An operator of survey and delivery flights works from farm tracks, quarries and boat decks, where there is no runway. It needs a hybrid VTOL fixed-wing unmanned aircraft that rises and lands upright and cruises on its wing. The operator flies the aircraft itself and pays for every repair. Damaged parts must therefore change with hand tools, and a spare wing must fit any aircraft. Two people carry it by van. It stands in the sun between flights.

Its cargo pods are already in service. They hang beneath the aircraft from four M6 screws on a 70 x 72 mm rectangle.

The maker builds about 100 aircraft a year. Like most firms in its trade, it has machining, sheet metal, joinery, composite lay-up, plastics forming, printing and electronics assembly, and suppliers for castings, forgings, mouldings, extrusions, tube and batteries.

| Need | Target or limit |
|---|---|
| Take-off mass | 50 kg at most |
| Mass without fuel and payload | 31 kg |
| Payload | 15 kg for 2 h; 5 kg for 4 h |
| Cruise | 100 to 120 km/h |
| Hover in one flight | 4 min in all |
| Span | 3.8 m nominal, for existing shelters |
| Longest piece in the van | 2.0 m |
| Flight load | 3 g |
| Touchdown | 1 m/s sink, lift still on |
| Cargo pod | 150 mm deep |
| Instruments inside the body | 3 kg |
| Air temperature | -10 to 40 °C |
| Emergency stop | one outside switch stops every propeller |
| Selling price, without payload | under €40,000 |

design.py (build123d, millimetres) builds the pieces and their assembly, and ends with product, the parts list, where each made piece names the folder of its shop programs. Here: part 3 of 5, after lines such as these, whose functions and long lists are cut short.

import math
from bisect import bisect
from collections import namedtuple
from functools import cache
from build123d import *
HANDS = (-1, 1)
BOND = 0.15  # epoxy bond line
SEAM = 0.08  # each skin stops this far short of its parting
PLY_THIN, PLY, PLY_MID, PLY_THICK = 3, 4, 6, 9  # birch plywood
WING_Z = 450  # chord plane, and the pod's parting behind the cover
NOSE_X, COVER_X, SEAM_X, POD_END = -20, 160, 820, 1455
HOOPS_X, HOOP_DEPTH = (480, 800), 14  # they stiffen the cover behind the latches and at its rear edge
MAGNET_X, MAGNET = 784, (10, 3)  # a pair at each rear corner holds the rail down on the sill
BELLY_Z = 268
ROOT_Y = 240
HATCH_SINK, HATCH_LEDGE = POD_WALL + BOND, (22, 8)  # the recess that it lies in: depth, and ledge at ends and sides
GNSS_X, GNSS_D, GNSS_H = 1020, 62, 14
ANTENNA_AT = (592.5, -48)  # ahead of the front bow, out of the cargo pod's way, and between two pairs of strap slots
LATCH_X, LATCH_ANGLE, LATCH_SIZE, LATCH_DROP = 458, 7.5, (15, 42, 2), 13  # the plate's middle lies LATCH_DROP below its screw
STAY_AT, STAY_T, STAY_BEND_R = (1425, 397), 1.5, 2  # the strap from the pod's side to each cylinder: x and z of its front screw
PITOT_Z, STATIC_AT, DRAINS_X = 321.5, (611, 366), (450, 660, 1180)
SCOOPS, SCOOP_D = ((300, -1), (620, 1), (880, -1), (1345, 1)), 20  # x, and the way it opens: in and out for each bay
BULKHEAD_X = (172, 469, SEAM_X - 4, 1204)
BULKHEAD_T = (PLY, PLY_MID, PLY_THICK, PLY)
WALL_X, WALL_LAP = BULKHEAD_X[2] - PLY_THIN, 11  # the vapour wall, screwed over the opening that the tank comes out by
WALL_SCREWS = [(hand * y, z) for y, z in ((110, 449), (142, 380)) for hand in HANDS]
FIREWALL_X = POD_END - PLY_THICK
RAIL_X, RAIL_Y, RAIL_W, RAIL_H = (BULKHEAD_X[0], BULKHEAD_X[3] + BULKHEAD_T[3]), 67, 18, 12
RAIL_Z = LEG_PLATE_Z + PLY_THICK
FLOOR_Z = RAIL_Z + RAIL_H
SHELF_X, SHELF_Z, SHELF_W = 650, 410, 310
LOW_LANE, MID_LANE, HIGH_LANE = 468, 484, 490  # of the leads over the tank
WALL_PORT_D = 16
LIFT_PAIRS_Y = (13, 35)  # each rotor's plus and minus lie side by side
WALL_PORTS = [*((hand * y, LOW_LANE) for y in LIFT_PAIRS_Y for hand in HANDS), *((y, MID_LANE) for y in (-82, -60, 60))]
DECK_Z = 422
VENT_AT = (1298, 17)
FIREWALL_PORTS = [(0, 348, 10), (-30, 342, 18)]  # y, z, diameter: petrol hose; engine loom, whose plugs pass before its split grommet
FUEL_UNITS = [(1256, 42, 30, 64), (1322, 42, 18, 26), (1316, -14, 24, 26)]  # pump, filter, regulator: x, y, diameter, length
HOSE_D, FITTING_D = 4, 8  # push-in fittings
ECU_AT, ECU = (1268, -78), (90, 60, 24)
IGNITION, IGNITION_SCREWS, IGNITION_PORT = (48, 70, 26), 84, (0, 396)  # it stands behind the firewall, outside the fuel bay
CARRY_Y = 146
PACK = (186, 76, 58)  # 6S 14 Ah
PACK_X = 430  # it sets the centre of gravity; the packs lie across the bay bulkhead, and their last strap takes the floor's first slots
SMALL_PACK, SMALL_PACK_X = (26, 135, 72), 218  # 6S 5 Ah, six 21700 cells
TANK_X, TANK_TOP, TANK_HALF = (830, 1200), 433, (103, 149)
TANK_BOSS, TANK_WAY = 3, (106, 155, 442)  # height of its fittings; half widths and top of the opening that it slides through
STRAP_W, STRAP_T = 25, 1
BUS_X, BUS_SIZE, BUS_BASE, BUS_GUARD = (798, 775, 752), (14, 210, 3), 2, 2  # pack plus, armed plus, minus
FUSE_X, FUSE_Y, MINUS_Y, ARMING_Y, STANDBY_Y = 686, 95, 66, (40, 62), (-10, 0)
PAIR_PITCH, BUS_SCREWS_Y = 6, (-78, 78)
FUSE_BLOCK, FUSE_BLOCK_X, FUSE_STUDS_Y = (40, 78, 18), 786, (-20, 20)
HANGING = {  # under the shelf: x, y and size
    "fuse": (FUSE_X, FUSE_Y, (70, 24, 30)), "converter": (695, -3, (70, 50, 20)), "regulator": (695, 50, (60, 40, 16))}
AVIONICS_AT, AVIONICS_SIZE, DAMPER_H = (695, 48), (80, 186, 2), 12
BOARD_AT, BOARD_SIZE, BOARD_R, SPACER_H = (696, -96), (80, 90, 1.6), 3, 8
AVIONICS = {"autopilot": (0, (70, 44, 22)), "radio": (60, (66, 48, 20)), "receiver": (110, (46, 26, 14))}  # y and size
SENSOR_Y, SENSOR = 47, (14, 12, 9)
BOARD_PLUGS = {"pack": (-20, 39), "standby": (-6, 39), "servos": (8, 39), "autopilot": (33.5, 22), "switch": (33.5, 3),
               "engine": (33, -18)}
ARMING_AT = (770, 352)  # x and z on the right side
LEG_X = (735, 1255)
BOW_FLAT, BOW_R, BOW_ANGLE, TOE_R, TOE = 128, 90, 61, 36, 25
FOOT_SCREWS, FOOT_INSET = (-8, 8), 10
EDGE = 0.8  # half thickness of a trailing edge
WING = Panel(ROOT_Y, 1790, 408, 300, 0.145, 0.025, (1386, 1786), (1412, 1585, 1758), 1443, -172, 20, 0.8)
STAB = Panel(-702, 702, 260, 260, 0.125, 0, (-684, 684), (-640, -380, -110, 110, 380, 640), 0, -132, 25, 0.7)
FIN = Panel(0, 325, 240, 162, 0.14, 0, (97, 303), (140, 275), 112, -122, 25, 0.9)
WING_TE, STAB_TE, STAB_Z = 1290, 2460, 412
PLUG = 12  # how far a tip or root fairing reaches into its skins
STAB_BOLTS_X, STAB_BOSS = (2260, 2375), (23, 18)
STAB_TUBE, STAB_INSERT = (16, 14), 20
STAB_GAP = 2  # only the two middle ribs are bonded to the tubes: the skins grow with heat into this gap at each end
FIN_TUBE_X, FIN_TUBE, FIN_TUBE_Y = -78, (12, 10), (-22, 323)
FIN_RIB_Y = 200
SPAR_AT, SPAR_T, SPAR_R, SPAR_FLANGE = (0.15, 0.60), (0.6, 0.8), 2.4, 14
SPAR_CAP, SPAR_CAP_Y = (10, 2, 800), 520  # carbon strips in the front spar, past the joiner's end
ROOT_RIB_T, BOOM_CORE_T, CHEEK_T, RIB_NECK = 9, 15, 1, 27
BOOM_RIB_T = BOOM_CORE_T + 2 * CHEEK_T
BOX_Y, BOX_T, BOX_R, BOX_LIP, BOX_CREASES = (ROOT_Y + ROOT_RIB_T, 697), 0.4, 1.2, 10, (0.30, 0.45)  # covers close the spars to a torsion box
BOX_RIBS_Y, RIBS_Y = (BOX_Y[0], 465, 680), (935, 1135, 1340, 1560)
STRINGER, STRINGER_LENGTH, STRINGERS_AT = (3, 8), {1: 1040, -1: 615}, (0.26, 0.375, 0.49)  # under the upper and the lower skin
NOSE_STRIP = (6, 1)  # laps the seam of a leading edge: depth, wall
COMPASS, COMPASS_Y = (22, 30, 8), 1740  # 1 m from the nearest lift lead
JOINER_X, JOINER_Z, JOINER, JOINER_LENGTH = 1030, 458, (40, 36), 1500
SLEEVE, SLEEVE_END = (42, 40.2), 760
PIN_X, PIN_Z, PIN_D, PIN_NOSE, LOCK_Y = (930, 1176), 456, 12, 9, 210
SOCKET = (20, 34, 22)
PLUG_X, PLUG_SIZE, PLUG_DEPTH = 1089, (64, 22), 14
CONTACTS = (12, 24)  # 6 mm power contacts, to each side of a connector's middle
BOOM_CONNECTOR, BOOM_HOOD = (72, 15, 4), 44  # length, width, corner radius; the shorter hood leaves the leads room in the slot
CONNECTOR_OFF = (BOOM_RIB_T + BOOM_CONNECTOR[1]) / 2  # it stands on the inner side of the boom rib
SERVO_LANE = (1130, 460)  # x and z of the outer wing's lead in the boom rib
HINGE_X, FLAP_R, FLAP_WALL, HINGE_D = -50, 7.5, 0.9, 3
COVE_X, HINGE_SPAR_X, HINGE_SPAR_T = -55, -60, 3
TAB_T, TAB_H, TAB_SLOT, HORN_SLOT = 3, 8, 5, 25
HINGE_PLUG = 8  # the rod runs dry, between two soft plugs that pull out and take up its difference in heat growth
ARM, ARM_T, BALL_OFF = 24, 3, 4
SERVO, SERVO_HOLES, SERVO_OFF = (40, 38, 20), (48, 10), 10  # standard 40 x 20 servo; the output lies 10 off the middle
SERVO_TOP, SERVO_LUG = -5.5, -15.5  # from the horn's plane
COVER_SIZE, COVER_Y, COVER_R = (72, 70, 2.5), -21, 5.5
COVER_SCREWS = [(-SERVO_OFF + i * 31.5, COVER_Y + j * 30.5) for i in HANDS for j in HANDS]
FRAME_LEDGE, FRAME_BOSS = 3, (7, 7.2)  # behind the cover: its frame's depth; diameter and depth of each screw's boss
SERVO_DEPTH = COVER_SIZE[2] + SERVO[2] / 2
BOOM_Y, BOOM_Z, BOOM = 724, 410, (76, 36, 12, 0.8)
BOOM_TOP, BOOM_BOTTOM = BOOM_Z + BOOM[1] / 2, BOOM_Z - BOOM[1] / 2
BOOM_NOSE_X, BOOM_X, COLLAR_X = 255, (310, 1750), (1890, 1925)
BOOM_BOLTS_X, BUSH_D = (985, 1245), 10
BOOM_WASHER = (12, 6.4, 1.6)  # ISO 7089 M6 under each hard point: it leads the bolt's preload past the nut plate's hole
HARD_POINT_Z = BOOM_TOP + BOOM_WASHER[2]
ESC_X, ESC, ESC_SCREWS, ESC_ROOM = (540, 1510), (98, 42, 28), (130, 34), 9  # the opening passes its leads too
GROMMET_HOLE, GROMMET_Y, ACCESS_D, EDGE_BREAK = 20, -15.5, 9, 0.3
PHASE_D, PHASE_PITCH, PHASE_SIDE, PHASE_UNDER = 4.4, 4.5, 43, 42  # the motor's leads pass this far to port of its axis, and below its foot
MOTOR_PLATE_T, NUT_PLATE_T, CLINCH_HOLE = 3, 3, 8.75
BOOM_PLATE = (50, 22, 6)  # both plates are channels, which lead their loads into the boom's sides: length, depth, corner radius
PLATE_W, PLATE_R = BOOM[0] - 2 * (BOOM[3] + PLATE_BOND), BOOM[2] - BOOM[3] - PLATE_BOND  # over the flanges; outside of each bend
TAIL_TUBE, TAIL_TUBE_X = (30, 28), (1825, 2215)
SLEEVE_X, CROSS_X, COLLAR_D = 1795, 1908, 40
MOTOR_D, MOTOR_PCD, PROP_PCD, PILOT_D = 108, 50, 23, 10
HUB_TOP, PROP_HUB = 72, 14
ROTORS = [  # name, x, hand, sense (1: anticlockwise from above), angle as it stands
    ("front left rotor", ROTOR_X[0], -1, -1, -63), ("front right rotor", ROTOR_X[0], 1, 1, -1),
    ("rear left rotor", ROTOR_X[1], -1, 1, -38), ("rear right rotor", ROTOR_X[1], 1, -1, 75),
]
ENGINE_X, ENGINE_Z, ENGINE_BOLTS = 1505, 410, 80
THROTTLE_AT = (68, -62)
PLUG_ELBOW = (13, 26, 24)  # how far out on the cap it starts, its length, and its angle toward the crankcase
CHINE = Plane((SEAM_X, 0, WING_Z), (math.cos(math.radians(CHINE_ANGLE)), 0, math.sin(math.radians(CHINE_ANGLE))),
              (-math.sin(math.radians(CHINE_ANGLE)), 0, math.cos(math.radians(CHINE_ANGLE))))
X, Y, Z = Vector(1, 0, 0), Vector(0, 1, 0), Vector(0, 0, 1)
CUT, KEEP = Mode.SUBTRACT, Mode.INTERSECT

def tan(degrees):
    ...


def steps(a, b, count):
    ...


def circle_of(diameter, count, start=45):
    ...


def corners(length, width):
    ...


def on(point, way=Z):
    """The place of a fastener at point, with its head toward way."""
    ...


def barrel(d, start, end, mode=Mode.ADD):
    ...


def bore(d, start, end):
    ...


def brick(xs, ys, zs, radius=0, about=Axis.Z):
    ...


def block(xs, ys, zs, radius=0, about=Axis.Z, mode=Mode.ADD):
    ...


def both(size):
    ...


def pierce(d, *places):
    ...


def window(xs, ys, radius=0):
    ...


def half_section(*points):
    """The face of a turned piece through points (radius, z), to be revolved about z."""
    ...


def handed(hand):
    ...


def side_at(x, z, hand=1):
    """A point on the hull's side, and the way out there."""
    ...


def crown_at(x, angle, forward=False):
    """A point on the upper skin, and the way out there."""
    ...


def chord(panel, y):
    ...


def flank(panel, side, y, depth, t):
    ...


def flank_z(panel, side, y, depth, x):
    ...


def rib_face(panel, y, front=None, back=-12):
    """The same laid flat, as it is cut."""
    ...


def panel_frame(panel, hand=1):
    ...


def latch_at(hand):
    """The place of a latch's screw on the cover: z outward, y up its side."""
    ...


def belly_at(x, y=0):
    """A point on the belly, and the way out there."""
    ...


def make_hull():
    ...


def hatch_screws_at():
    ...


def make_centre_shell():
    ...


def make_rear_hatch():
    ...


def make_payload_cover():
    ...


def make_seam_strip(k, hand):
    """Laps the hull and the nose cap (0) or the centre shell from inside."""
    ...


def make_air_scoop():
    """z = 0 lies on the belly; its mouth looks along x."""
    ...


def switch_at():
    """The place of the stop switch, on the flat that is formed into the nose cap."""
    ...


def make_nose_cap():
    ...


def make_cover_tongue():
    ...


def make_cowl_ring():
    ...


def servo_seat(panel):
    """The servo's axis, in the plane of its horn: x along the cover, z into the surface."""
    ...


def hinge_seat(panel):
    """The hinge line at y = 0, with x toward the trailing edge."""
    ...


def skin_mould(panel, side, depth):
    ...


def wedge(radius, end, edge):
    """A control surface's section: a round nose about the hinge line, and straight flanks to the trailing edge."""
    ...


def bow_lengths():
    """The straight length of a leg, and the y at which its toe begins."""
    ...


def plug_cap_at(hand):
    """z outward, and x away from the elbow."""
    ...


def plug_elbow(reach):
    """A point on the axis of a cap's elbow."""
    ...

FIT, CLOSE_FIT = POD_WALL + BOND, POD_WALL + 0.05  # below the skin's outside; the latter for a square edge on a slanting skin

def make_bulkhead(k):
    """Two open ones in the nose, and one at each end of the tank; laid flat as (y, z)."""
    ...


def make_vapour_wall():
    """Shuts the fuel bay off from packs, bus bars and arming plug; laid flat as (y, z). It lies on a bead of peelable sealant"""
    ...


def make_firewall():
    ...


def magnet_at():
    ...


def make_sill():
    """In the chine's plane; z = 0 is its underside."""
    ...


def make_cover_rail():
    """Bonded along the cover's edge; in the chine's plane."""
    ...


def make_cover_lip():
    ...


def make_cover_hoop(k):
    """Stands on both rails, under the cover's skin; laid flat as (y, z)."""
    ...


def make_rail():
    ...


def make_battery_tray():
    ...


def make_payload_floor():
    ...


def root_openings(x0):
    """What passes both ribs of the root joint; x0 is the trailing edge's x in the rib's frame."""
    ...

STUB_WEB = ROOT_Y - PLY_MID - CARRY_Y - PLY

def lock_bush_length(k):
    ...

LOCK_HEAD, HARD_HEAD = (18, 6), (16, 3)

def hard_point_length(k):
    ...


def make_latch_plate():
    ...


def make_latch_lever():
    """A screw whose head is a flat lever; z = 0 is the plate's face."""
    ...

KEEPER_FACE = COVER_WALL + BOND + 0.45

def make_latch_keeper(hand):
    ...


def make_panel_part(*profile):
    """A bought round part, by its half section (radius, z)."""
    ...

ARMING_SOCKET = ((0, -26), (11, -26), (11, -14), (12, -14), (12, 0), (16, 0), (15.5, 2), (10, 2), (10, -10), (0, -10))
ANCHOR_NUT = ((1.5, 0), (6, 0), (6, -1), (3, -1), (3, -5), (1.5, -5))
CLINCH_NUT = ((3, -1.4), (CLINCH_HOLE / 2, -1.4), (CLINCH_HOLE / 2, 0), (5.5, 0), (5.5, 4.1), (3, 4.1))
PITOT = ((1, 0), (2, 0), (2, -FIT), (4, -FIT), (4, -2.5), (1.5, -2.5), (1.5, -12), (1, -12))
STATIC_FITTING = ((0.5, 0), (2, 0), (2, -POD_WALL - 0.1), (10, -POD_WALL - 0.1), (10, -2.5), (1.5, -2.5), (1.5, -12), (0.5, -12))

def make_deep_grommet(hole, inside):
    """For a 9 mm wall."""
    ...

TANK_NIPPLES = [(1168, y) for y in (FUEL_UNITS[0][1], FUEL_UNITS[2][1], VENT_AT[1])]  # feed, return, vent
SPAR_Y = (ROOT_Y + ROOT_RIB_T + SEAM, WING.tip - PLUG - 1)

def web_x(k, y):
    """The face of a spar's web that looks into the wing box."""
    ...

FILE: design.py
def spar_flange(k, side, y):
    """A flange's outer face, which lies along the skin: its z at the web, and its slope."""
    way, z = 2 * k - 1, lambda at, dx: flank_z(WING, side, at, WING.skin + BOND, web_x(k, at) + dx)
    middle = sum(SPAR_Y) / 2
    slope = (z(middle, way * SPAR_FLANGE) - z(middle, way * SPAR_R)) / (way * (SPAR_FLANGE - SPAR_R))
    return side * min(side * (z(y, way * dx) - slope * way * dx) for dx in (SPAR_R, SPAR_FLANGE)), slope


def rib_neck(play):
    """Where the boom rib passes through the rear spar's web: its limits in y and in z."""
    z = round(sum(spar_flange(1, side, BOOM_Y)[0] for side in HANDS) / 2, 1)
    return [[middle + hand * (size / 2 + play) for hand in HANDS] for middle, size in ((BOOM_Y, BOOM_RIB_T), (z, RIB_NECK))]


@cache
def make_spar(k, hand):
    way, wall = 2 * k - 1, SPAR_T[k]

    def section(y):
        outer, inner = [], []
        for side, reach in ((-1, SPAR_FLANGE), (-1, 0), (1, 0), (1, SPAR_FLANGE)):
            z, slope = spar_flange(k, side, y)
            for points, dx, sink in ((outer, reach, 0), (inner, reach or wall, wall)):
                points.append((web_x(k, y) + way * dx, z + slope * way * dx - side * sink * math.hypot(1, slope)))
        with BuildSketch() as channel:
            with BuildLine():
                FilletPolyline(*outer, radius=SPAR_R + wall)
                FilletPolyline(*inner, radius=SPAR_R)
                for end in (0, -1):
                    Line(outer[end], inner[end])
            make_face()
        return Plane.XZ.offset(-y) * channel.sketch.face().outer_wire()
    with BuildPart() as spar:
        add(Solid.make_loft([section(y) for y in SPAR_Y], ruled=True))
        if k:
            block((web_x(k, BOOM_Y) - 3, web_x(k, BOOM_Y) + 3), *rib_neck(0.1), mode=CUT)
        handed(hand)
    return spar.part


@cache
def make_root_rib():
    with BuildPart() as rib:
        with BuildSketch():
            add(rib_face(WING, ROOT_Y + ROOT_RIB_T, back=-16))
            root_openings(0)
        extrude(amount=ROOT_RIB_T)
    return rib.part


BOOM_RIB_Y = BOOM_Y - BOOM_RIB_T / 2


@cache
def boom_rib_face():
    """One beam for both boom bolts, from the front spar through the rear spar."""
    y, web = BOOM_RIB_Y + BOOM_RIB_T, web_x(1, BOOM_Y)
    with BuildSketch(mode=Mode.PRIVATE) as beam:
        add(rib_face(WING, y, web_x(0, y) + 0.05, -18))
        for side, z in zip(HANDS, rib_neck(0)[1]):
            Polygon(*[(web - 32, z + side * 15), (web - 2, z), (0, z), (0, z + side * 15)][::side], align=None, mode=CUT)
        pierce(SLEEVE[0] + 0.2, (JOINER_X - WING_TE, JOINER_Z - WING_Z))
        pierce(8, (SERVO_LANE[0] - WING_TE, SERVO_LANE[1] - WING_Z))
    return beam.sketch.face()


@cache
def make_boom_rib():
    with BuildPart() as rib:
        extrude(boom_rib_face(), BOOM_CORE_T, dir=Z)
        for x in BOOM_BOLTS_X:
            bore(BUSH_D + 0.2, (x - WING_TE, -40, BOOM_CORE_T / 2), (x - WING_TE, 60, BOOM_CORE_T / 2))
    return rib.part


@cache
def make_rib_cheek():
    """Bonded on each face of the boom rib: it carries the rear bolt's load past the hole and the neck."""
    with BuildPart() as cheek:
        with BuildSketch():
            add(boom_rib_face())
            pierce(11, (SERVO_LANE[0] - WING_TE, SERVO_LANE[1] - WING_Z))  # wider than the plywood's, so that the leads can't chafe on it
        extrude(amount=CHEEK_T)
    return cheek.part


def box_corners(side, y, sink=0):
    """A box cover's outer face at y as (x, z), from lip to lip; sink moves it into the box."""
    def at(end):
        xs = [web_x(0, end) + BOND + sink, *((u - 1) * chord(WING, end) for u in BOX_CREASES), web_x(1, end) - BOND - sink]
        crest = [Vector(x, flank_z(WING, side, end, WING.skin + BOND + sink, x)) for x in xs]
        lip = lambda k: Vector(xs[-k], flank_z(WING, side, end, WING.skin + BOND, web_x(k, end)) - side * BOX_LIP)
        return [lip(0), *crest, lip(1)]
    share = (y - BOX_Y[0]) / (BOX_Y[1] - BOX_Y[0])
    return [a + (b - a) * share for a, b in zip(*map(at, BOX_Y))]


@cache
def make_box_cover(side, hand):
    def section(y):
        outer, inner = box_corners(side, y), box_corners(side, y, BOX_T)
        with BuildSketch() as sheet:
            with BuildLine():
                FilletPolyline(*outer, radius=BOX_R + BOX_T)
                FilletPolyline(*inner, radius=BOX_R)
                for end in (0, -1):
                    Line(outer[end], inner[end])
            make_face()
        return Plane.XZ.offset(-y) * sheet.sketch.face().outer_wire()
    with BuildPart() as cover:
        add(Solid.make_loft([section(y) for y in (BOX_Y[0] + SEAM, BOX_Y[1])], ruled=True))
        handed(hand)
    return cover.part


@cache
def make_box_rib(k):
    """Inside the torsion box; the first is laminated onto the root rib."""
    ys, plug, z = (BOX_RIBS_Y[k], BOX_RIBS_Y[k] + PLY_MID), PLUG_X - WING_TE, JOINER_Z - WING_Z
    front, back = web_x(0, ys[1]) + 0.05, web_x(1, ys[0]) - 0.05

    def edge(side):
        (x0, z0), (_, z1), *crest, (_, z2), (_, z3) = [(p.X, p.Y) for p in box_corners(side, ys[1], BOX_T + BOND)]
        x3, z0, z3 = back - BOX_T - 2 * BOND, z0 - side * 0.5, z3 - side * 0.5
        return [(front, z0), (x0, z0), (x0, z1 - side), (x0 + 1, z1), *crest, (x3 - 1, z2), (x3, z2 - side), (x3, z3), (back, z3)]
    with BuildPart() as rib:
        with BuildSketch():
            Polygon(*edge(-1), *edge(1)[::-1], align=None)
            pierce(SLEEVE[0] + 0.2, (JOINER_X - WING_TE, z))
            pierce(26, ((front + JOINER_X - WING_TE - SLEEVE[0] / 2) / 2, z - 1))
            if k:
                pierce(23, *((plug + hand * sum(CONTACTS) / 2, z) for hand in HANDS))
            else:
                window([plug + x for x in both(PLUG_SIZE[0] + 0.2)], [z + dz for dz in both(PLUG_SIZE[1] + 0.2)], 3)
            if k == 2:
                pierce(7, (SERVO_LANE[0] - WING_TE, SERVO_LANE[1] - WING_Z))
        extrude(amount=PLY_MID)
    return rib.part


def stringer_point(side, u, y):
    return flank(WING, side, y, WING.skin + BOND, math.sqrt(u))


def bay_x(j, y):
    """The middle of the j-th bay between spars and stringers."""
    edges = (SPAR_AT[0], *STRINGERS_AT, SPAR_AT[1])
    return ((edges[j] + edges[j + 1]) / 2 - 1) * chord(WING, y)


@cache
def make_wing_rib(k):
    y = RIBS_Y[k]
    with BuildPart() as rib:
        with BuildSketch():
            add(rib_face(WING, y + PLY, web_x(0, y + PLY) + 0.05, web_x(1, y) - 0.05))
            for side in (side for side in HANDS if y < BOOM_RIB_Y + BOOM_RIB_T + STRINGER_LENGTH[side]):
                for p in (stringer_point(side, u, y + PLY / 2) for u in STRINGERS_AT):
                    window([p.X + x for x in both(STRINGER[0] + 0.4)], (p.Z + side * 2, p.Z - side * (STRINGER[1] + 0.1)))
            for x in (bay_x(j, y) for j in range(4)):
                window((x - 11, x + 11), [flank_z(WING, side, y, 8, x) for side in HANDS], 10)
        extrude(amount=PLY)
    return rib.part


@cache
def make_bar(width, height, length):
    """A stringer or a spar cap: along z, hanging from y = 0."""
    with BuildPart() as bar:
        block(both(width), (0, height), (0, length))
    return bar.part


def nose_strip_section(panel):
    """The inside of a leading edge where it is sharpest, as (x, z) from the nose."""
    depth, wall = NOSE_STRIP
    nose = Vector(-panel.tip_chord, 0)
    end = math.sqrt(depth / panel.tip_chord)
    face = lambda sink: [Vector(p.X, p.Z) - nose for p in (flank(panel, 1 if t > 0 else -1, panel.tip, sink, abs(t))
                                                           for t in steps(-end, end, 12))]
    return face(panel.skin + BOND), face(panel.skin + BOND + wall)


NOSE_STRIP_LENGTH = {WING: 1524, STAB: 1400}


@cache
def make_nose_strip(panel):
    """A length of plastic profile, about its middle. Both skins are bonded onto it with a gap-filling adhesive."""
    outer, inner = nose_strip_section(panel)
    with BuildPart() as strip:
        with BuildSketch(Plane.XZ):
            with BuildLine():
                for face in (outer, inner):
                    Spline(*face)
                for end in (0, -1):
                    Line(outer[end], inner[end])
            make_face()
        extrude(amount=NOSE_STRIP_LENGTH[panel] / 2, both=True)
    return strip.part


def stab_tubes_x():
    return [x - STAB_TE for x in STAB_BOLTS_X]


@cache
def make_stab_rib():
    with BuildPart() as rib:
        with BuildSketch():
            add(rib_face(STAB, 0, back=HINGE_SPAR_X - HINGE_SPAR_T))
            pierce(STAB_TUBE[0] + 0.2, *((x, 0) for x in stab_tubes_x()))
            window((-STAB.root_chord - 1, NOSE_STRIP[0] + 1.5 - STAB.root_chord), both(30))
            with Locations((sum(stab_tubes_x()) / 2, 0)):
                SlotOverall(84, 15, mode=CUT)
        extrude(amount=PLY_THIN)
    return rib.part


@cache
def make_fin_rib():
    with BuildPart() as rib:
        with BuildSketch():
            add(rib_face(FIN, FIN_RIB_Y + PLY, back=HINGE_SPAR_X - HINGE_SPAR_T))
            pierce(FIN_TUBE[0] + 0.2, (FIN_TUBE_X, 0))
            with Locations((-130, 0)):
                SlotOverall(64, 12, mode=CUT)
        extrude(amount=PLY)
    return rib.part


@cache
def make_hinge_spar(panel, inboard=False):
    """Closes the cove and takes the hinge tabs; laid flat as (y, z). Inboard of the boom it only ties the wing's skins."""
    ends = {WING: (BOX_Y[0], BOOM_RIB_Y) if inboard else (BOOM_RIB_Y + BOOM_RIB_T, SPAR_Y[1]),
            STAB: (panel.root + STAB_GAP, panel.tip - STAB_GAP), FIN: (PLUG + 1, panel.tip - PLUG - 1)}[panel]
    edge = lambda side: [(y, flank_z(panel, side, y, panel.skin + BOND, HINGE_SPAR_X)) for y in steps(*ends, 1 if panel is STAB else 3)]
    z = hinge_seat(panel).position.Z
    with BuildPart() as spar:
        with BuildSketch():
            Polygon(*edge(-1), *edge(1)[::-1], align=None)
            for y in panel.tabs * (not inboard):
                window((y - TAB_T / 2 - 0.1, y + TAB_T / 2 + 0.1), (z - TAB_H / 2 - 0.1, z + TAB_H / 2 + 0.1))
        extrude(amount=HINGE_SPAR_T)
    return spar.part


@cache
def make_hinge_tab():
    with BuildPart() as tab:
        with BuildSketch():
            with Locations((-8, 0)):
                SlotOverall(16 + TAB_H, TAB_H)
            pierce(HINGE_D + 0.2, (0, 0))
        extrude(amount=TAB_T)
    return tab.part


@cache
def make_horn():
    """Its tongue fills the slot flush with the surface, and is bonded to the profile's nose, both walls and both webs."""
    with BuildPart() as horn:
        with BuildSketch() as outline:
            add(wedge(FLAP_R, -HINGE_X, EDGE))
            window((HORN_SLOT - 1.5, 1 - HINGE_X), both(2 * FLAP_R))
            Polygon((3, 0), (3, -11), (-4.5, -ARM + 3), (-4.5, -ARM - 4.5), (5, -ARM - 4.5), (15, 0), align=None)
            fillet(outline.vertices().filter_by(lambda v: v.Y < -ARM), 3.5)
            fillet(outline.vertices().filter_by(lambda v: -ARM + 2 < v.Y < -FLAP_R or v.Y < 0 and 2 < v.X < 15), 1.5)
            pierce(HINGE_D + 0.2, (0, 0))
            pierce(3, (0, -ARM))
        extrude(amount=ARM_T)
    return horn.part


@cache
def make_tube(outside, inside, length, toward=1):
    """A bought tube, rod or insert, from z = 0 up or down."""
    with BuildPart() as tube:
        with BuildSketch():
            Circle(outside / 2)
            if inside:
                Circle(inside / 2, mode=CUT)
        extrude(amount=toward * length)
    return tube.part


def hinge_rod_length(panel):
    return panel.flap[1] - panel.flap[0] - 2 * HINGE_PLUG


def make_hinge_rod(panel):
    return make_tube(HINGE_D, 0, hinge_rod_length(panel))


PIN_LENGTH = ROOT_Y + ROOT_RIB_T - LOCK_Y + PIN_NOSE


@cache
def make_wing_pin():
    """z = 0 is its nose."""
    r = PIN_D / 2 - 0.025
    with BuildPart() as pin:
        revolve(half_section((0, 0), (r - 1.2, 0), (r, 2), (r, PIN_LENGTH), (9, PIN_LENGTH), (9, PIN_LENGTH + 2.5), (8.5, PIN_LENGTH + 3),
                             (0, PIN_LENGTH + 3)), Axis.Z)
        bore(5, (0, -PIN_D, PIN_NOSE), (0, PIN_D, PIN_NOSE))
    return pin.part


@cache
def make_sleeve_stop():
    with BuildPart() as stop:
        with BuildSketch():
            Circle(JOINER[0] / 2)
            Circle(3, mode=CUT)
        extrude(amount=PLY)
    return stop.part


@cache
def make_stab_insert():
    r = STAB_TUBE[1] / 2 - 0.05
    with BuildPart() as insert:
        revolve(half_section((2.5, 0), (r - 0.5, 0), (r, 0.5), (r, STAB_INSERT), (2.5, STAB_INSERT)), Axis.Z)
    return insert.part


@cache
def make_servo_frame(panel, hand=1):
    seat, (length, width, thick) = servo_seat(panel), COVER_SIZE
    span = lambda middle, size: (middle - size / 2, middle + size / 2)
    with BuildPart() as frame:
        add(seat * brick(span(-SERVO_OFF, length + 10), span(COVER_Y, width + 10), (-SERVO_DEPTH, thick + FRAME_LEDGE - SERVO_DEPTH), 6))
        for x, y in COVER_SCREWS:
            add(seat * Pos(x, y, thick + 1 - SERVO_DEPTH) * Solid.make_cylinder(FRAME_BOSS[0] / 2, FRAME_BOSS[1] - 1))
        add(skin_mould(panel, -1, panel.skin + BOND), mode=KEEP)
        add(seat * brick(span(-SERVO_OFF, length + 0.6), span(COVER_Y, width + 0.6), (-SERVO_DEPTH - 1, thick - SERVO_DEPTH), COVER_R),
            mode=CUT)
        add(seat * brick(span(-SERVO_OFF, 57), (-48, 5), (-20, 10), 1), mode=CUT)
        for x, y in COVER_SCREWS:
            add(seat * Pos(x, y, -20) * Solid.make_cylinder(0.85, 30), mode=CUT)
        handed(hand)
    return frame.part


def servo_screws():
    return [(x - SERVO_OFF, z) for x, z in corners(*SERVO_HOLES)]


@cache
def make_servo_cover(hand):
    length, width, thick = COVER_SIZE
    with BuildPart() as cover:
        block((-SERVO_OFF - length / 2, -SERVO_OFF + length / 2), (COVER_Y - width / 2, COVER_Y + width / 2),
              (-SERVO_DEPTH, thick - SERVO_DEPTH), COVER_R)
        for end in HANDS:
            block((end * (SERVO[0] / 2 + 0.3) - SERVO_OFF, end * 28 - SERVO_OFF), (SERVO_LUG - 10.5, SERVO_LUG - 2.5),
                  (thick - SERVO_DEPTH, 8.5))
        block(both(28), both(ARM_T + 2), (-20, 0), 2, mode=CUT)
        for x, z in servo_screws():
            bore(2.3, (x, SERVO_LUG, z), (x, SERVO_LUG - 11, z))
        for x, y in COVER_SCREWS:
            bore(2.5, (x, y, -20), (x, y, 0))
        handed(hand)
    return cover.part


@cache
def make_servo_case():
    length, height, width = SERVO
    with BuildPart() as case:
        block((-SERVO_OFF - length / 2, length / 2 - SERVO_OFF), (SERVO_TOP - height, SERVO_TOP), both(width), 1.5, Axis.Y)
        block((-SERVO_OFF - 27, 27 - SERVO_OFF), (SERVO_LUG - 2.5, SERVO_LUG), both(18))
        barrel(13, (0, SERVO_TOP, 0), (0, SERVO_TOP + 2, 0))
        bore(6.05, (0, SERVO_TOP - 7, 0), (0, 0, 0))
        for x, z in servo_screws():
            bore(3.4, (x, SERVO_LUG, z), (x, SERVO_LUG - 3, z))
    return case.part


@cache
def make_servo_arm():
    with BuildPart() as arm:
        with BuildSketch(Plane.XZ):
            with Locations((0, -ARM / 2)):
                SlotCenterToCenter(ARM, 8, rotation=90)
            Circle(5.5)
            pierce(3, (0, -ARM))
        extrude(amount=ARM_T / 2, both=True)
        barrel(6, (0, 0, 0), (0, SERVO_TOP - 6.9, 0))
    return arm.part


@cache
def make_link_ball():
    with BuildPart() as ball:
        Sphere(3.5)
        Cylinder(2.4, 2 * BALL_OFF)
        Cylinder(1.5, 9, mode=CUT)
    return ball.part


LINK_THREAD = (9, 19)


@cache
def make_ball_link():
    with BuildPart() as link:
        revolve(half_section((2.95, -2), (5, -2), (5, 2), (2.95, 2), (3.4, 1.15), (3.57, 0.4), (3.57, -0.4), (3.4, -1.15)), Axis.Z)
        barrel(3.6, (4.2, 0, 0), (7, 0, 0))
        barrel(5.6, (6.5, 0, 0), (LINK_THREAD[1], 0, 0))
        bore(3, (LINK_THREAD[0], 0, 0), (LINK_THREAD[1], 0, 0))
    return link.part


# ---------------------------------------------------------------- inside the booms

def boom_channel(thick):
    """Lies under the boom's top and reaches down both its sides, past the seam; z = 0 is the underside of its web."""
    length, depth, corner = BOOM_PLATE
    with BuildPart(mode=Mode.PRIVATE) as channel:
        with BuildSketch(Plane.YZ):
            with Locations((0, thick - depth)):
                RectangleRounded(PLATE_W, 2 * depth, PLATE_R)
                RectangleRounded(PLATE_W - 2 * thick, 2 * (depth - thick), PLATE_R - thick, mode=CUT)
                Rectangle(PLATE_W, depth, align=(Align.CENTER, Align.MIN), mode=KEEP)
        extrude(amount=length / 2, both=True)
        fillet(channel.edges().filter_by(Axis.Y).group_by(Axis.Z)[0], corner)
    return channel.part


@cache
def make_motor_plate():
    with BuildPart() as plate:
        add(boom_channel(MOTOR_PLATE_T))
        with BuildSketch():
            with Locations(*circle_of(MOTOR_PCD, 4)):
                Circle(4.5 / 2)
            Circle(12)
        extrude(amount=MOTOR_PLATE_T, mode=CUT)
    return plate.part


@cache
def make_nut_plate():
    with BuildPart() as plate:
        add(boom_channel(NUT_PLATE_T))
        bore(CLINCH_HOLE, (0, 0, 0), (0, 0, NUT_PLATE_T))
    return plate.part


@cache
def make_tail_socket():
    """z = 0 is its front end."""
    seat, band, end, r = TAIL_TUBE_X[0] - SLEEVE_X, COLLAR_X[0] - SLEEVE_X, COLLAR_X[1] - SLEEVE_X, TAIL_TUBE[0] / 2 + 0.1
    with BuildPart() as socket:
        revolve(half_section((12, 0), (16, 0), (16.5, 0.5), (16.5, band), (COLLAR_D / 2, band), (COLLAR_D / 2, end - 1.5),
                             (COLLAR_D / 2 - 1.5, end),
                             (r + 0.8, end), (r, end - 0.8), (r, seat), (12, seat)), Axis.Z)
        bore(4.2, (0, 0, CROSS_X - SLEEVE_X), (30, 0, CROSS_X - SLEEVE_X))
        bore(4, (0, 0, CROSS_X - SLEEVE_X), (-30, 0, CROSS_X - SLEEVE_X))
    return socket.part


@cache
def make_tail_tube():
    """A length of stock carbon tube. It and its socket are cross-drilled on the master gauge, so that any boom takes any tail."""
    with BuildPart() as tube:
        add(make_tube(*TAIL_TUBE, TAIL_TUBE_X[1] - TAIL_TUBE_X[0]))
        bore(4.2, (-20, 0, CROSS_X - TAIL_TUBE_X[0]), (20, 0, CROSS_X - TAIL_TUBE_X[0]))
    return tube.part


# ---------------------------------------------------------------- standard parts

HEADS = {  # diameter and height of the head, key
    "ISO4762": {3: (5.5, 3, 2.5), 4: (7, 4, 3), 5: (8.5, 5, 4), 6: (10, 6, 5)},
    "ISO7380": {3: (5.7, 1.65, 2), 4: (7.6, 2.2, 2.5), 5: (9.5, 2.75, 3), 6: (10.5, 3.3, 4)},
    "TAPPING": {2.2: (4.2, 1.8, 1.3), 2.9: (5.5, 2.4, 2)},
}


@cache
def make_screw(kind, d, length):
    head, height, key = HEADS[kind][d]
    r, point = head / 2, 0.8 * d if kind == "TAPPING" else 0.12 * d
    top = {"ISO4762": [(r, 0.9 * height), (0.9 * r, height)],
           "ISO7380": [(r, 0.15 * height), (0.9 * r, 0.4 * height), (0.42 * r + 0.25, height)],
           "TAPPING": [(r, 0.55 * height), (0.65 * r, height)]}[kind]
    with BuildPart() as screw:
        revolve(half_section((0, -length), (d * (0.1 if kind == "TAPPING" else 0.38), -length), (d / 2, point - length), (d / 2, 0), (r, 0),
                             *top, (0, height)), Axis.Z)
        with BuildSketch(Plane.XY.offset(height)):
            RegularPolygon(key / 2, 6, major_radius=False)
        extrude(amount=-0.55 * height, mode=CUT)
    return screw.part


@cache
def make_wood_screw(d, length):
    with BuildPart() as screw:
        revolve(half_section((0, -length), (0.1, -length), (d / 2, 1.2 * d - length), (d / 2, -d / 2), (d, 0), (0, 0)), Axis.Z)
        with BuildSketch():
            RegularPolygon(d / 3, 6, major_radius=False)
        extrude(amount=-0.4 * d, mode=CUT)
    return screw.part


@cache
def make_nut(d, across, height, collar=0):
    with BuildPart() as nut:
        with BuildSketch():
            RegularPolygon(across / 2, 6, major_radius=False)
        extrude(amount=height)
        if collar:
            barrel(0.94 * across, (0, 0, height), (0, 0, height + collar))
        bore(d, (0, 0, 0), (0, 0, height + collar))
    return nut.part


# ---------------------------------------------------------------- places

SIDES = {-1: "Left", 1: "Right"}
SURFACES = [("left aileron", WING, -1), ("right aileron", WING, 1), ("elevator", STAB, 1), ("left rudder", FIN, 1),
            ("right rudder", FIN, -1)]
PANELS = [(panel, hand) for _, panel, hand in SURFACES]
FIN_HANDS = (1, -1)  # left, right
WING_AT, STAB_AT, ENGINE_AT = panel_frame(WING), panel_frame(STAB), Pos(ENGINE_X, 0, ENGINE_Z)
PINS = [(k, hand) for hand in HANDS for k in (0, 1)]
PACK_Z, BAR_Z = FLOOR_Z + PLY, SHELF_Z + BUS_BASE
TRAY_Z, BOARD_Z = SHELF_Z + DAMPER_H, SHELF_Z + SPACER_H
PACK_Y, PACK_STEP = PACK[1] / 2, PACK[2] + STRAP_T + 0.2
LIFT_WASHER, PUSHER_WASHER = (36, 3), (48, 5)
FLIP = Rot(180, 0, 0)


def station(x):
    """The place of a flat piece that stands across the pod."""
    return Plane.YZ.offset(x).location


def across(y, thick, hand=1):
    """The place of a rib, from y outward."""
    return Plane.XZ.offset(-y - thick if hand > 0 else y).location


def facing(hand):
    return Rot(0, 0, 90 - 90 * hand)


def turned_over(hand):
    return Rot(90 - 90 * hand, 0, 0)


def on_chine(hand, level, thick):
    """The place of a flat piece whose underside lies at level above the chine's plane."""
    return CHINE.location * Pos(0, 0, level + thick * (hand < 0)) * turned_over(hand)


def boom_at(hand, x=0, z=BOOM_Z):
    return Pos(x, hand * BOOM_Y, z)


def tail_at(hand, x):
    return Location(Plane((x, hand * BOOM_Y, BOOM_Z), -Z, X))


def stub_web_at(k, hand):
    return Pos(0, hand * (CARRY_Y + PLY + STUB_WEB / 2), PIN_Z) * station(PIN_X[k] + (SOCKET[0] / 2, -SOCKET[0] / 2 - PLY)[k])


def scoop_at(x, aft):
    point, out = belly_at(x)
    return Location(Plane(point + out * BOND, out.cross(Y) * aft, out))


def bar_at(hand, start, end, across_it, side):
    """The place of a bar that runs from start toward end under the wing's upper (1) or lower skin; across_it lies in its face."""
    start, run, across_it = (Vector(p.X, hand * p.Y, p.Z) for p in (start, end - start, across_it))
    inward = run.cross(across_it)
    inward *= -side * math.copysign(1, inward.Z)
    return WING_AT * Location(Plane(start, inward.cross(run), run))


def stringers_at(side, hand):
    ends = BOOM_RIB_Y + BOOM_RIB_T + 0.2, WING.tip
    return [bar_at(hand, *(stringer_point(side, u, y) for y in ends), X, side) for u in STRINGERS_AT]


def spar_cap_at(side, hand):
    reach, slope = SPAR_CAP[0] / 2 + 0.2 - SPAR_FLANGE, spar_flange(0, side, SPAR_Y[0])[1]
    a, b = (Vector(web_x(0, y) + reach, y, spar_flange(0, side, y)[0] + slope * reach - side * (SPAR_T[0] + BOND) * math.hypot(1, slope))
            for y in SPAR_Y)
    return bar_at(hand, a + (b - a) * (SPAR_CAP_Y - a.Y) / (b.Y - a.Y), b, Vector(1, 0, slope), side)


def nose_strip_at(hand):
    y = sum(SPAR_Y) / 2
    sweep = math.degrees(math.atan2(WING.root_chord - WING.tip_chord, WING.tip - WING.root))
    return WING_AT * Pos(-chord(WING, y), hand * y, 0) * Rot(0, 0, -hand * sweep)


def compass_at(hand):
    """On the front spar's web."""
    web = lambda y: Vector(web_x(0, y), hand * y, 4)
    run = web(COMPASS_Y + 1) - web(COMPASS_Y)
    return WING_AT * Location(Plane(web(COMPASS_Y), Z, run.cross(Z) * hand)) * Pos(0, 0, BOND)


def hinge_ends_at(panel, hand):
    """Both ends of a hinge's bore, with z into it."""
    return [hinge_at(panel, hand, y) * on((0, 0, 0), Y * hand * -end) for end, y in zip(HANDS, panel.flap)]


def avionics_at(unit):
    return Pos(AVIONICS_AT[0], AVIONICS[unit][0], TRAY_Z + AVIONICS_SIZE[2])


def boom_bolt_at(k, hand):
    return boom_at(hand, BOOM_BOLTS_X[k], HARD_POINT_Z + hard_point_length(k) + HARD_HEAD[1])


def connector_at(hand):
    return Pos(PLUG_X, hand * (BOOM_Y - CONNECTOR_OFF), BOOM_TOP)


def fin_tube_at(hand):
    return panel_frame(FIN, hand) * on((FIN_TUBE_X, hand * FIN_TUBE_Y[0], 0), Y * hand)


def hinge_spar_at(panel, hand):
    return panel_frame(panel, hand) * Location(Plane((HINGE_SPAR_X - HINGE_SPAR_T * (hand > 0), 0, 0), Y * hand, X * hand))


def hinge_at(panel, hand, y=0):
    return panel_frame(panel, hand) * hinge_seat(panel) * Pos(0, hand * y, 0)


def flap_at(panel, hand):
    return hinge_at(panel, hand, sum(panel.flap) / 2) * turned_over(hand)


def tabs_at(panel, hand):
    return [panel_frame(panel, hand) * Pos(hinge_seat(panel).position) * across(y - TAB_T / 2, TAB_T, hand) for y in panel.tabs]


@cache
def servo_at(panel, hand):
    return panel_frame(panel, hand) * Pos(0, (hand - 1) * panel.horn, 0) * servo_seat(panel)


def arm_at(panel, hand):
    """The arm hangs parallel to the horn, so that the surface follows it 1:1."""
    return Pos(servo_at(panel, hand).position - hinge_at(panel, hand).position) * hinge_at(panel, hand)


def balls_at(panel, hand):
    """The balls on arm and horn: z away from them, x along the pushrod."""
    arm, horn = ((place * Pos(0, hand * (ARM_T / 2 + BALL_OFF), -ARM)).position
                 for place in (arm_at(panel, hand), hinge_at(panel, hand, panel.horn)))
    out = way(panel_frame(panel, hand), Y * hand)
    return Location(Plane(arm, horn - arm, out)), Location(Plane(horn, arm - horn, out))


def cover_screws_at(panel, hand):
    return [servo_at(panel, hand) * on((x, hand * y, -SERVO_DEPTH), -Z) for x, y in COVER_SCREWS]


def servo_screws_at(panel, hand):
    return [servo_at(panel, hand) * on((x, hand * SERVO_LUG, z), Y * hand) for x, z in servo_screws()]


def rod_span(panel):
    arm, horn = balls_at(panel, 1)
    return (arm.position - horn.position).length


def rod_length(panel):
    return 2 * math.floor(rod_span(panel) / 2 - LINK_THREAD[0] - 1)


def rod_at(panel, hand):
    return balls_at(panel, hand)[0] * on(((rod_span(panel) + rod_length(panel)) / 2, 0, 0), X)


def way(place, direction):
    return (place * Pos(direction)).position - place.position


def lock_top(k):
    return PIN_Z + SOCKET[2] / 2 + lock_bush_length(k) + LOCK_HEAD[1]


def lock_screw_length(k):
    return 5 * math.ceil((lock_top(k) - PIN_Z + PIN_D / 2) / 5)


def boom_bolt_length(k):
    return 5 * math.ceil((hard_point_length(k) + HARD_HEAD[1] + BOOM_WASHER[2] + BOOM[3] + NUT_PLATE_T + CLINCH_NUT[-1][1] + 1) / 5)

def foot_y():
    return bow_lengths()[1] + TOE - FOOT_INSET


# ---------------------------------------------------------------- harness and hoses

RED, BLACK, GREY, HOSE = "red rubber", "black rubber", "grey rubber", "#d9b23a rubber"
BEND = 3.4  # radius of a bend, in diameters
BAR_TOP, BOOM_LANE, UNDER_SHELF = BAR_Z + BUS_SIZE[2], BOOM_Z - 1, SHELF_Z - PLY - 10


def lead(d, finish, *points):
    """A cable or hose along straight runs between points."""
    points = [Vector(p) for p in points]
    ways = [(b - a).normalized() for a, b in zip(points, points[1:])]
    through = [(points[0], ways[0])]
    for p, a, b in zip(points[1:], ways, ways[1:]):
        reach = max(BEND * d * tan(a.get_angle(b) / 2), 2)
        through += [(p - a * reach, a), (p + b * reach, b)]
    through.append((points[-1], ways[-1]))
    return {"d": d, "finish": finish, "through": [["airframe", [round(c, 2) for c in p], [round(c, 4) for c in w]] for p, w in through]}


def sided(hand, *points):
    return [(x, hand * y, z) for x, y, z in points]


def board_plug(name):
    return BOARD_AT[0] + BOARD_PLUGS[name][0], BOARD_AT[1] + BOARD_PLUGS[name][1]


def servo_tail(panel, hand, beyond=0):
    """Where the lead enters a servo, or a point on its way there."""
    return (servo_at(panel, hand) * Pos(-SERVO_OFF, hand * (SERVO_TOP - SERVO[1] - beyond), 0)).position


def pack_leads(hand):
    """One series pair: the link between its packs, plus through its fuse, and minus."""
    x, low, high = PACK_X + PACK[0] / 2 + 16, PACK_Z + PACK[2] / 2, PACK_Z + PACK_STEP + PACK[2] / 2
    start = lambda y, z: [(x, PACK_Y + 7, z), (x + 26, PACK_Y + 7, z), (x + 100, y, z)]
    end = lambda y, z, bar: [(bar, y, z), (bar, y, BAR_TOP)]
    link = [(x + dx, PACK_Y - 7, z) for dx, z in ((0, low), (32, low), (32, high), (0, high))]
    inlet, outlet = ((FUSE_X + dx, FUSE_Y, high) for dx in both(HANGING["fuse"][2][0]))
    return [lead(7.5, finish, *sided(hand, *points)) for finish, points in (
        (RED, link), (RED, [*start(FUSE_Y, high), inlet]), (RED, [outlet, *end(FUSE_Y, high, BUS_X[0])]),
        (BLACK, start(MINUS_Y, low) + end(MINUS_Y, low, BUS_X[2])))]


def arming_loop():
    socket = on(*side_at(*ARMING_AT))
    ends = [(socket * Pos(0, 0, ARMING_SOCKET[0][1])).position + X * dx for dx in (-5, 5)]
    return [lead(9, RED, end, end - way(socket, Z) * 12, (x, y, 370), (x, y, BAR_TOP))
            for end, x, y in zip(ends[::-1], BUS_X, ARMING_Y)]


def root_leads(hand):
    """From the fuse block, the minus bar and the autopilot, over the sleeve, to a wing's socket."""
    def out(y, lane, dx, rise=0):
        x, high, low = PLUG_X + dx, HIGH_LANE + rise, JOINER_Z - 3 + 1.4 * rise
        return [(840, y, lane), (905, y + 12, lane), (985, y + 12, high), (x, y + 12, high), (x, 100, high), (x, 134, low),
                (x, ROOT_Y - 28, low)]
    found, top = [], TRAY_Z + AVIONICS_SIZE[2] + AVIONICS["autopilot"][1][2]
    for pair, contacts in zip(LIFT_PAIRS_Y, (CONTACTS[::-1], [-dx for dx in CONTACTS])):
        starts = (FUSE_BLOCK_X, BAR_TOP + BUS_GUARD + FUSE_BLOCK[2]), (BUS_X[2], BAR_Z)
        for finish, (x, z), y, dx in zip((RED, BLACK), starts, (pair + dy for dy in both(PAIR_PITCH)), contacts):
            found.append(lead(5.5, finish, *sided(hand, (x, y, z), (x, y, LOW_LANE), *out(y, LOW_LANE, dx))))
    return [*found, lead(5, GREY, *sided(hand, (722, 14, top), (722, 14, MID_LANE), (785, 62, MID_LANE), *out(62, MID_LANE, 0, 7)))]


def wing_leads(hand):
    """From the root plug to the boom plug, the aileron servo and the compass."""
    root, plug, middle = ROOT_Y + 26, BOOM_Y - CONNECTOR_OFF - BOOM_CONNECTOR[1] / 2, sum(CONTACTS) / 2
    wires = [(5, GREY, -middle, 7), *((d, finish, aft * dx, dz) for aft in HANDS for d, finish, dx, dz in (
        (5.5, RED, CONTACTS[aft > 0], 0), (5.5, BLACK, CONTACTS[aft < 0], 0), (2.5, GREY, middle, -6.5)))]
    inboard = lambda dx, dz: [*((PLUG_X + middle + dx, y, JOINER_Z + 7 + dz / 2) for y in (root, 490)),
                              *((SERVO_LANE[0], y, SERVO_LANE[1] + dz) for y in (650, 770))]
    bay = lambda j, *ys: [(WING_TE + bay_x(j, y), y, JOINER_Z) for y in ys]
    compass = [(WING_TE + web_x(0, y) + COMPASS[2] / 2, y, WING_Z + 4) for y in (1690, COMPASS_Y - COMPASS[1] / 2)]
    return [*(lead(d, finish, *sided(hand, *((PLUG_X + dx, y, JOINER_Z + dz) for y in (root, plug)))) for d, finish, dx, dz in wires),
            lead(4, GREY, *sided(hand, *inboard(2, -1.3), *bay(2, 915, 1350)), servo_tail(WING, hand, 18), servo_tail(WING, hand)),
            lead(2.5, GREY, *sided(hand, *inboard(-2, 2), *bay(1, 915, 1580), *compass))]


def boom_leads(hand):
    """From the boom socket to both controllers and the tail receptacle."""
    out = lambda aft, dy, z: [(PLUG_X + aft * (BOOM_HOOD / 2 + dx), BOOM_Y - CONNECTOR_OFF + dy, z) for dx in (0, 24)]
    found = []
    for aft, x in zip(HANDS, ESC_X):
        for d, finish, dy, z in ((5.5, RED, -3.5, BOOM_LANE - 0.5), (5.5, BLACK, 3.5, BOOM_LANE - 0.5), (2.5, GREY, 3.5, 402)):
            found.append(lead(d, finish, *sided(hand, *out(aft, dy, z), (PLUG_X + aft * 90, BOOM_Y + dy, z),
                                                (x - aft * ESC[0] / 2, BOOM_Y + dy, z))))
    tail = [(1180, BOOM_Y - 26, 401), (1715, BOOM_Y - 26, 401), (1770, BOOM_Y, BOOM_Z), (TAIL_TUBE_X[0] - 24, BOOM_Y, BOOM_Z)]
    return [*found, lead(5, GREY, *sided(hand, *out(1, -3.5, 401), *tail))]


def phase_leads(x, hand):
    """From a motor round the port side of the boom, under the guard, and in through the grommet to its controller."""
    esc, y = min(ESC_X, key=lambda at: abs(at - x)), hand * BOOM_Y
    toward, found = math.copysign(1, esc - x), []
    for k in (-1, 0, 1):
        at, rise = x + toward * PHASE_PITCH * k, 27 - PHASE_PITCH * k
        turn = [(-33.4, 3.8), (-PHASE_SIDE, -0.2), (-PHASE_SIDE, -PHASE_UNDER), (GROMMET_Y - 3.5, -PHASE_UNDER),
                (GROMMET_Y - 3.5 + rise * tan(30), rise - PHASE_UNDER)]
        points = [(at, y + dy, BOOM_TOP + dz) for dy, dz in turn]
        found.append(lead(PHASE_D, BLACK, *points, (esc - toward * ESC[0] / 2, *points[-1][1:])))
    return found


def tail_leads():
    tube = lambda hand, dy: sided(hand, *((x, BOOM_Y + dy * f, BOOM_Z)
                                          for x, f in ((TAIL_TUBE_X[0] + 20, 0.3), (1860, 0.3), (1890, 1), (1930, 1),
                                                       (2000, 0.3), (2228, 0.3))),
                                  (STAB_BOLTS_X[0], BOOM_Y + dy * 0.3, STAB_Z + 15))
    hole, fin = sum(STAB_BOLTS_X) / 2, lambda hand: (panel_frame(FIN, hand) * Pos(-140, 0, 0)).position
    return [*(lead(4, GREY, *tube(-hand, 7), fin(hand), servo_tail(FIN, hand, 25), servo_tail(FIN, hand)) for hand in FIN_HANDS),
            lead(4, GREY, *tube(-1, -7), (hole - 25, -BOOM_Y, STAB_Z + 8), (hole, -BOOM_Y - 2, STAB_Z), (hole, -200, STAB_Z),
                 servo_tail(STAB, 1, 40), servo_tail(STAB, 1))]


def avionics_leads():
    x, top, deck = AVIONICS_AT[0], BOARD_Z + BOARD_SIZE[2], TRAY_Z + AVIONICS_SIZE[2]
    (_, (length, width, height)), radio, receiver = AVIONICS.values()
    plug = lambda name, z: [(*board_plug(name), top), (*board_plug(name), z)]
    switch, edge, ahead, small = switch_at(), SHELF_X - 10, SHELF_X - 24, SMALL_PACK_X - SMALL_PACK[0] / 2
    face = lambda unit, end, dy: (HANGING[unit][0] + end * HANGING[unit][2][0] / 2, HANGING[unit][1] + dy, UNDER_SHELF)
    down_to = lambda point, z, at=edge: [(at, point[1], z), (at, *point[1:]), point]
    to_engine = lambda y: [(795, y, MID_LANE), (985, y, MID_LANE + 2), (1040, y, MID_LANE + 2), (1075, y, 452), (1170, y, 440),
                           (ECU_AT[0] - ECU[0] / 2, y, 440)]
    return [
        lead(4.5, RED, *plug("pack", 440), (edge - 6, board_plug("pack")[1], 440), (edge - 6, board_plug("pack")[1], 352), (560, -108, 352),
             (470, -108, 335), (260, -108, 330), (small - 22, -80, 330), (small - 22, -45, 330), (small, -45, 330)),
        *(lead(4, finish, (face("converter", 1, 0)[0], y, UNDER_SHELF), (bar, y, UNDER_SHELF), (bar, y, BAR_TOP))
          for finish, bar, y in zip((RED, BLACK), BUS_X[::2], STANDBY_Y)),
        lead(4, RED, *plug("standby", 452), *down_to(face("converter", -1, -17), 452)),
        lead(4, RED, *plug("servos", 460), *down_to(face("regulator", -1, -8), 460)),
        lead(4.5, RED, (x - length / 2, -2, 440), (edge - 8, -2, 440), *down_to(face("regulator", -1, 8), 440, edge - 8)),
        lead(3, GREY, *plug("switch", 446), (ahead, board_plug("switch")[1], 446), (ahead, board_plug("switch")[1], 389), (ahead, 108, 389),
             (ahead, 108, 322), (260, 108, 322), (185, 88, 324), (100, 20, 348), *((switch * Pos(0, 0, z)).position for z in (-38, -22))),
        lead(4, GREY, *plug("autopilot", 438), (x + 25, -width / 2, 438)),
        lead(3, GREY, (x, width / 2, deck + 10), (x, radio[0] - radio[1][1] / 2, deck + 10)),
        lead(3, GREY, (x - length / 2, 8, deck + 8), (x - 46, 8, deck + 8), (x - 46, receiver[0], deck + 8),
             (x - receiver[1][0] / 2, receiver[0], deck + 8)),
        lead(2.5, GREY, (x + length / 2, 18, deck + 6), (x + 48, 18, deck + 6), (x + 48, SENSOR_Y, BAR_TOP + 6),
             (BUS_X[1] - SENSOR[0] / 2, SENSOR_Y, BAR_TOP + 6)),
        lead(4, BLACK, (722, 5, deck + height), (722, 5, MID_LANE), (790, 56.5, MID_LANE), (840, 56.5, MID_LANE), (905, 50, 498),
             (985, 20, 498), (GNSS_X, 0, 498), crown_at(GNSS_X, 90)[0] + Z * BOND),
        lead(3, BLACK, (x - radio[1][0] / 2, 76, deck + 15), (edge + 1, 76, deck + 15), (edge + 1, 76, 368),
             (edge + 1, -118, 368), (ANTENNA_AT[0], -118, 300), (ANTENNA_AT[0], -100, 274.3),
             (ANTENNA_AT[0], ANTENNA_AT[1] - 6, 274.3)),
        lead(6, BLACK, *plug("engine", MID_LANE), *to_engine(-84)),
        # The engine's CAN bus: throttle command out; speed, head temperature and fuel use back
        lead(3, GREY, (705, -14, deck + height), (705, -14, MID_LANE), (765, -79, MID_LANE), *to_engine(-79)),
    ]


def engine_leads():
    z, back, loom = DECK_Z + 16, ECU_AT[0] + ECU[0] / 2, FIREWALL_PORTS[1][:2]
    pump, found, unit = FUEL_UNITS[0], [], POD_END + IGNITION[2] / 2
    for hand in HANDS:
        to_cap = [(plug_cap_at(hand) * Pos(plug_elbow(reach))).position for reach in (88, PLUG_ELBOW[1])]
        found.append(lead(9, "stainless steel", *sided(hand, (unit, IGNITION[0] / 2, ENGINE_Z), (unit, 52, ENGINE_Z)), *to_cap))
    return [*found,
            lead(5, BLACK, (back, -66, z), (1376, -66, z), (1390, *loom), (ENGINE_X + THROTTLE_AT[0] - 12, *loom)),
            lead(4, BLACK, (back, -56, z), (1370, -56, z), (1405, IGNITION_PORT[0], z), (1405, *IGNITION_PORT), (POD_END, *IGNITION_PORT)),
            lead(4, BLACK, (pump[0] - 10, ECU_AT[1] + ECU[1] / 2, z), (pump[0] - 10, pump[1] - pump[2] / 2, z))]


def hoses():
    """Feed, pressure line, return and vent; then the pitot's, and the two static ports', which join at the autopilot's nipple."""
    z, lane, injector = DECK_Z + 16, TANK_TOP + 24, FIREWALL_PORTS[0][:2]
    (pump, strainer, regulator), (feed, back, vent) = FUEL_UNITS, TANK_NIPPLES
    port = lambda unit, end, beyond=0, z=z: (unit[0] + end * (unit[3] / 2 + 5 + beyond), unit[1], z)
    rise = lambda at: [(*at, TANK_TOP + TANK_BOSS), (*at, lane)]
    fuel = [lead(HOSE_D, HOSE, *points) for points in (
        [*rise(feed), (feed[0] + 22, feed[1], lane), port(pump, -1, 9), port(pump, -1)], [port(pump, 1), port(strainer, -1)],
        [port(strainer, 1), port(strainer, 1, 15), port(regulator, 1, 21), port(regulator, 1)],
        [port(regulator, -1), port(regulator, -1, 18), port(regulator, -1, 18, 380), (1370, *injector),
         (ENGINE_X + THROTTLE_AT[0] - 34, *injector)],
        [*rise(back), (1240, back[1], lane), (1280, back[1], 472), (*regulator[:2], 472), (*regulator[:2], z + regulator[2] / 2)],
        [*rise(vent), (*VENT_AT, lane), (*VENT_AT, BELLY_Z - 20)])]
    ahead, autopilot = SHELF_X - 32, AVIONICS_AT[0] - AVIONICS["autopilot"][1][0] / 2
    static = lambda hand: [*((on(*side_at(*STATIC_AT, hand)) * Pos(0, 0, -depth)).position for depth in (12, 34)),
                           (STATIC_AT[0], hand * 130, 431), *((x, hand * 2.5 - 10, 431) for x in (STATIC_AT[0], autopilot))]
    return [*fuel, lead(HOSE_D, GREY, (NOSE_X + 12, 0, PITOT_Z), (30, 0, PITOT_Z), (160, 80, 337), (260, 116, 345),
                        (ahead, 116, 345), (ahead, 116, 440), (ahead, -10, 440), (autopilot, -10, 440)),
            *(lead(HOSE_D, GREY, *static(hand)) for hand in HANDS)]


if __name__ == "__main__":
    motors = [boom_at(hand, x, BOOM_TOP) for _, x, hand, _, _ in ROTORS]
    bells = [place * Rot(0, 0, rotor[4]) for place, rotor in zip(motors, ROTORS)]
    washers = [place * Pos(0, 0, HUB_TOP + PROP_HUB) for place in bells]
    motor_plates = [place * Pos(0, 0, -BOOM[3] - MOTOR_PLATE_T) for place in motors]
    controllers = [boom_at(hand, x, BOOM_BOTTOM) for x in ESC_X for hand in HANDS]
    feet = [Pos(x, hand * foot_y(), 0) for x in LEG_X for hand in HANDS]
    fins = [panel_frame(FIN, hand) for hand in FIN_HANDS]
    mounts = [(y, ENGINE_Z + z) for y, z in corners(ENGINE_BOLTS, ENGINE_BOLTS)]
    throttle = ENGINE_AT * Pos(THROTTLE_AT[0], 0, THROTTLE_AT[1])
    hatch_screws = [on(*place) for place in hatch_screws_at()]
    switch, arming, antenna = switch_at(), on(*side_at(*ARMING_AT)), on((*ANTENNA_AT, BELLY_Z), -Z)
    balls = [place for panel in PANELS for place in balls_at(*panel)]
    magnets = [CHINE.location * Pos(magnet_at().X, hand * magnet_at().Y, 0) for hand in HANDS]
    stay_nuts = [on(*side_at(*STAY_AT, hand)) for hand in HANDS]
    stab_sleeves = [BOOM_Y - STAB.tip + boss for boss in STAB_BOSS]
    assembly = Compound(children=[
        Pos() * make_hull(),  # Hull-1
        Pos() * make_centre_shell(),  # Centre shell-1
        CHINE.location * make_nose_cap(),  # Nose cap-1
        on((NOSE_X, 0, PITOT_Z), -X) * make_panel_part(*PITOT),  # Pitot fitting-1
        *[on(*side_at(*STATIC_AT, hand)) * make_panel_part(*STATIC_FITTING) for hand in HANDS],  # Static fitting
        *[scoop_at(*scoop) * make_air_scoop() for scoop in SCOOPS],  # Air scoop
        Pos() * make_seam_strip(0, -1),  # Left nose seam strip-1
        Pos() * make_seam_strip(0, 1),  # Right nose seam strip-1
        Pos() * make_seam_strip(1, -1),  # Left rear seam strip-1
        Pos() * make_seam_strip(1, 1),  # Right rear seam strip-1
        CHINE.location * make_payload_cover(),  # Payload cover-1
        CHINE.location * make_cover_tongue(),  # Cover tongue-1
        *[on_chine(hand, 0, PLY_THIN) * make_cover_rail() for hand in HANDS],  # Cover rail
        *[on_chine(hand, -PLY, PLY) * make_cover_lip() for hand in HANDS],  # Cover lip
        station(HOOPS_X[0]) * make_cover_hoop(0),  # Middle cover hoop-1
        station(HOOPS_X[1]) * make_cover_hoop(1),  # Rear cover hoop-1
        *[place * make_tube(MAGNET[0], 0, MAGNET[1]) for place in magnets],  # Cover magnet
        *[place * Pos(0, 0, -MAGNET[1]) * make_tube(MAGNET[0], 0, MAGNET[1]) for place in magnets],  # Sill magnet
        Pos() * make_rear_hatch(),  # Rear hatch-1
        *[place * Pos(0, 0, -HATCH_SINK - FIT) * make_panel_part(*ANCHOR_NUT) for place in hatch_screws],  # Hatch nut
        *[place * Pos(0, 0, 0.05) * make_screw("ISO7380", 3, 8) for place in hatch_screws],  # Hatch screw
        station(POD_END + BOND) * make_cowl_ring(),  # Cowl ring-1
        station(BULKHEAD_X[0]) * make_bulkhead(0),  # Nose bulkhead-1
        station(BULKHEAD_X[1]) * make_bulkhead(1),  # Bay bulkhead-1
        station(BULKHEAD_X[2]) * make_bulkhead(2),  # Front tank bulkhead-1
        station(WALL_X) * make_vapour_wall(),  # Vapour wall-1
        *[on((WALL_X, *at), -X) * make_screw("ISO7380", 3, 16) for at in WALL_SCREWS],  # Wall screw
        *[on((BULKHEAD_X[2] + BULKHEAD_T[2], *at), -X) * make_panel_part(*ANCHOR_NUT) for at in WALL_SCREWS],  # Wall nut
        *[on((BULKHEAD_X[2], *at), -X) * make_deep_grommet(WALL_PORT_D, 12) for at in WALL_PORTS],  # Wall grommet
        station(BULKHEAD_X[3]) * make_bulkhead(3),  # Rear tank bulkhead-1
        station(FIREWALL_X) * make_firewall(),  # Firewall-1
        *[Pos(0, hand * RAIL_Y, RAIL_Z) * make_rail() for hand in HANDS],  # Rail
        *[on_chine(hand, -PLY, PLY) * make_sill() for hand in HANDS],  # Sill
        Pos() * make_latch_keeper(-1),  # Left keeper-1
        Pos() * make_latch_keeper(1),  # Right keeper-1
        *[latch_at(hand) * Pos(0, 0, -KEEPER_FACE) * make_tube(5, 4, 8, -1) for hand in HANDS],  # Latch insert
        *[latch_at(hand) * make_latch_plate() for hand in HANDS],  # Latch plate
        *[latch_at(hand) * Pos(0, 0, LATCH_SIZE[2]) * make_latch_lever() for hand in HANDS],  # Latch lever
        Pos(0, 0, FLOOR_Z) * make_battery_tray(),  # Battery tray-1
        Pos(0, 0, FLOOR_Z) * make_payload_floor(),  # Payload floor-1
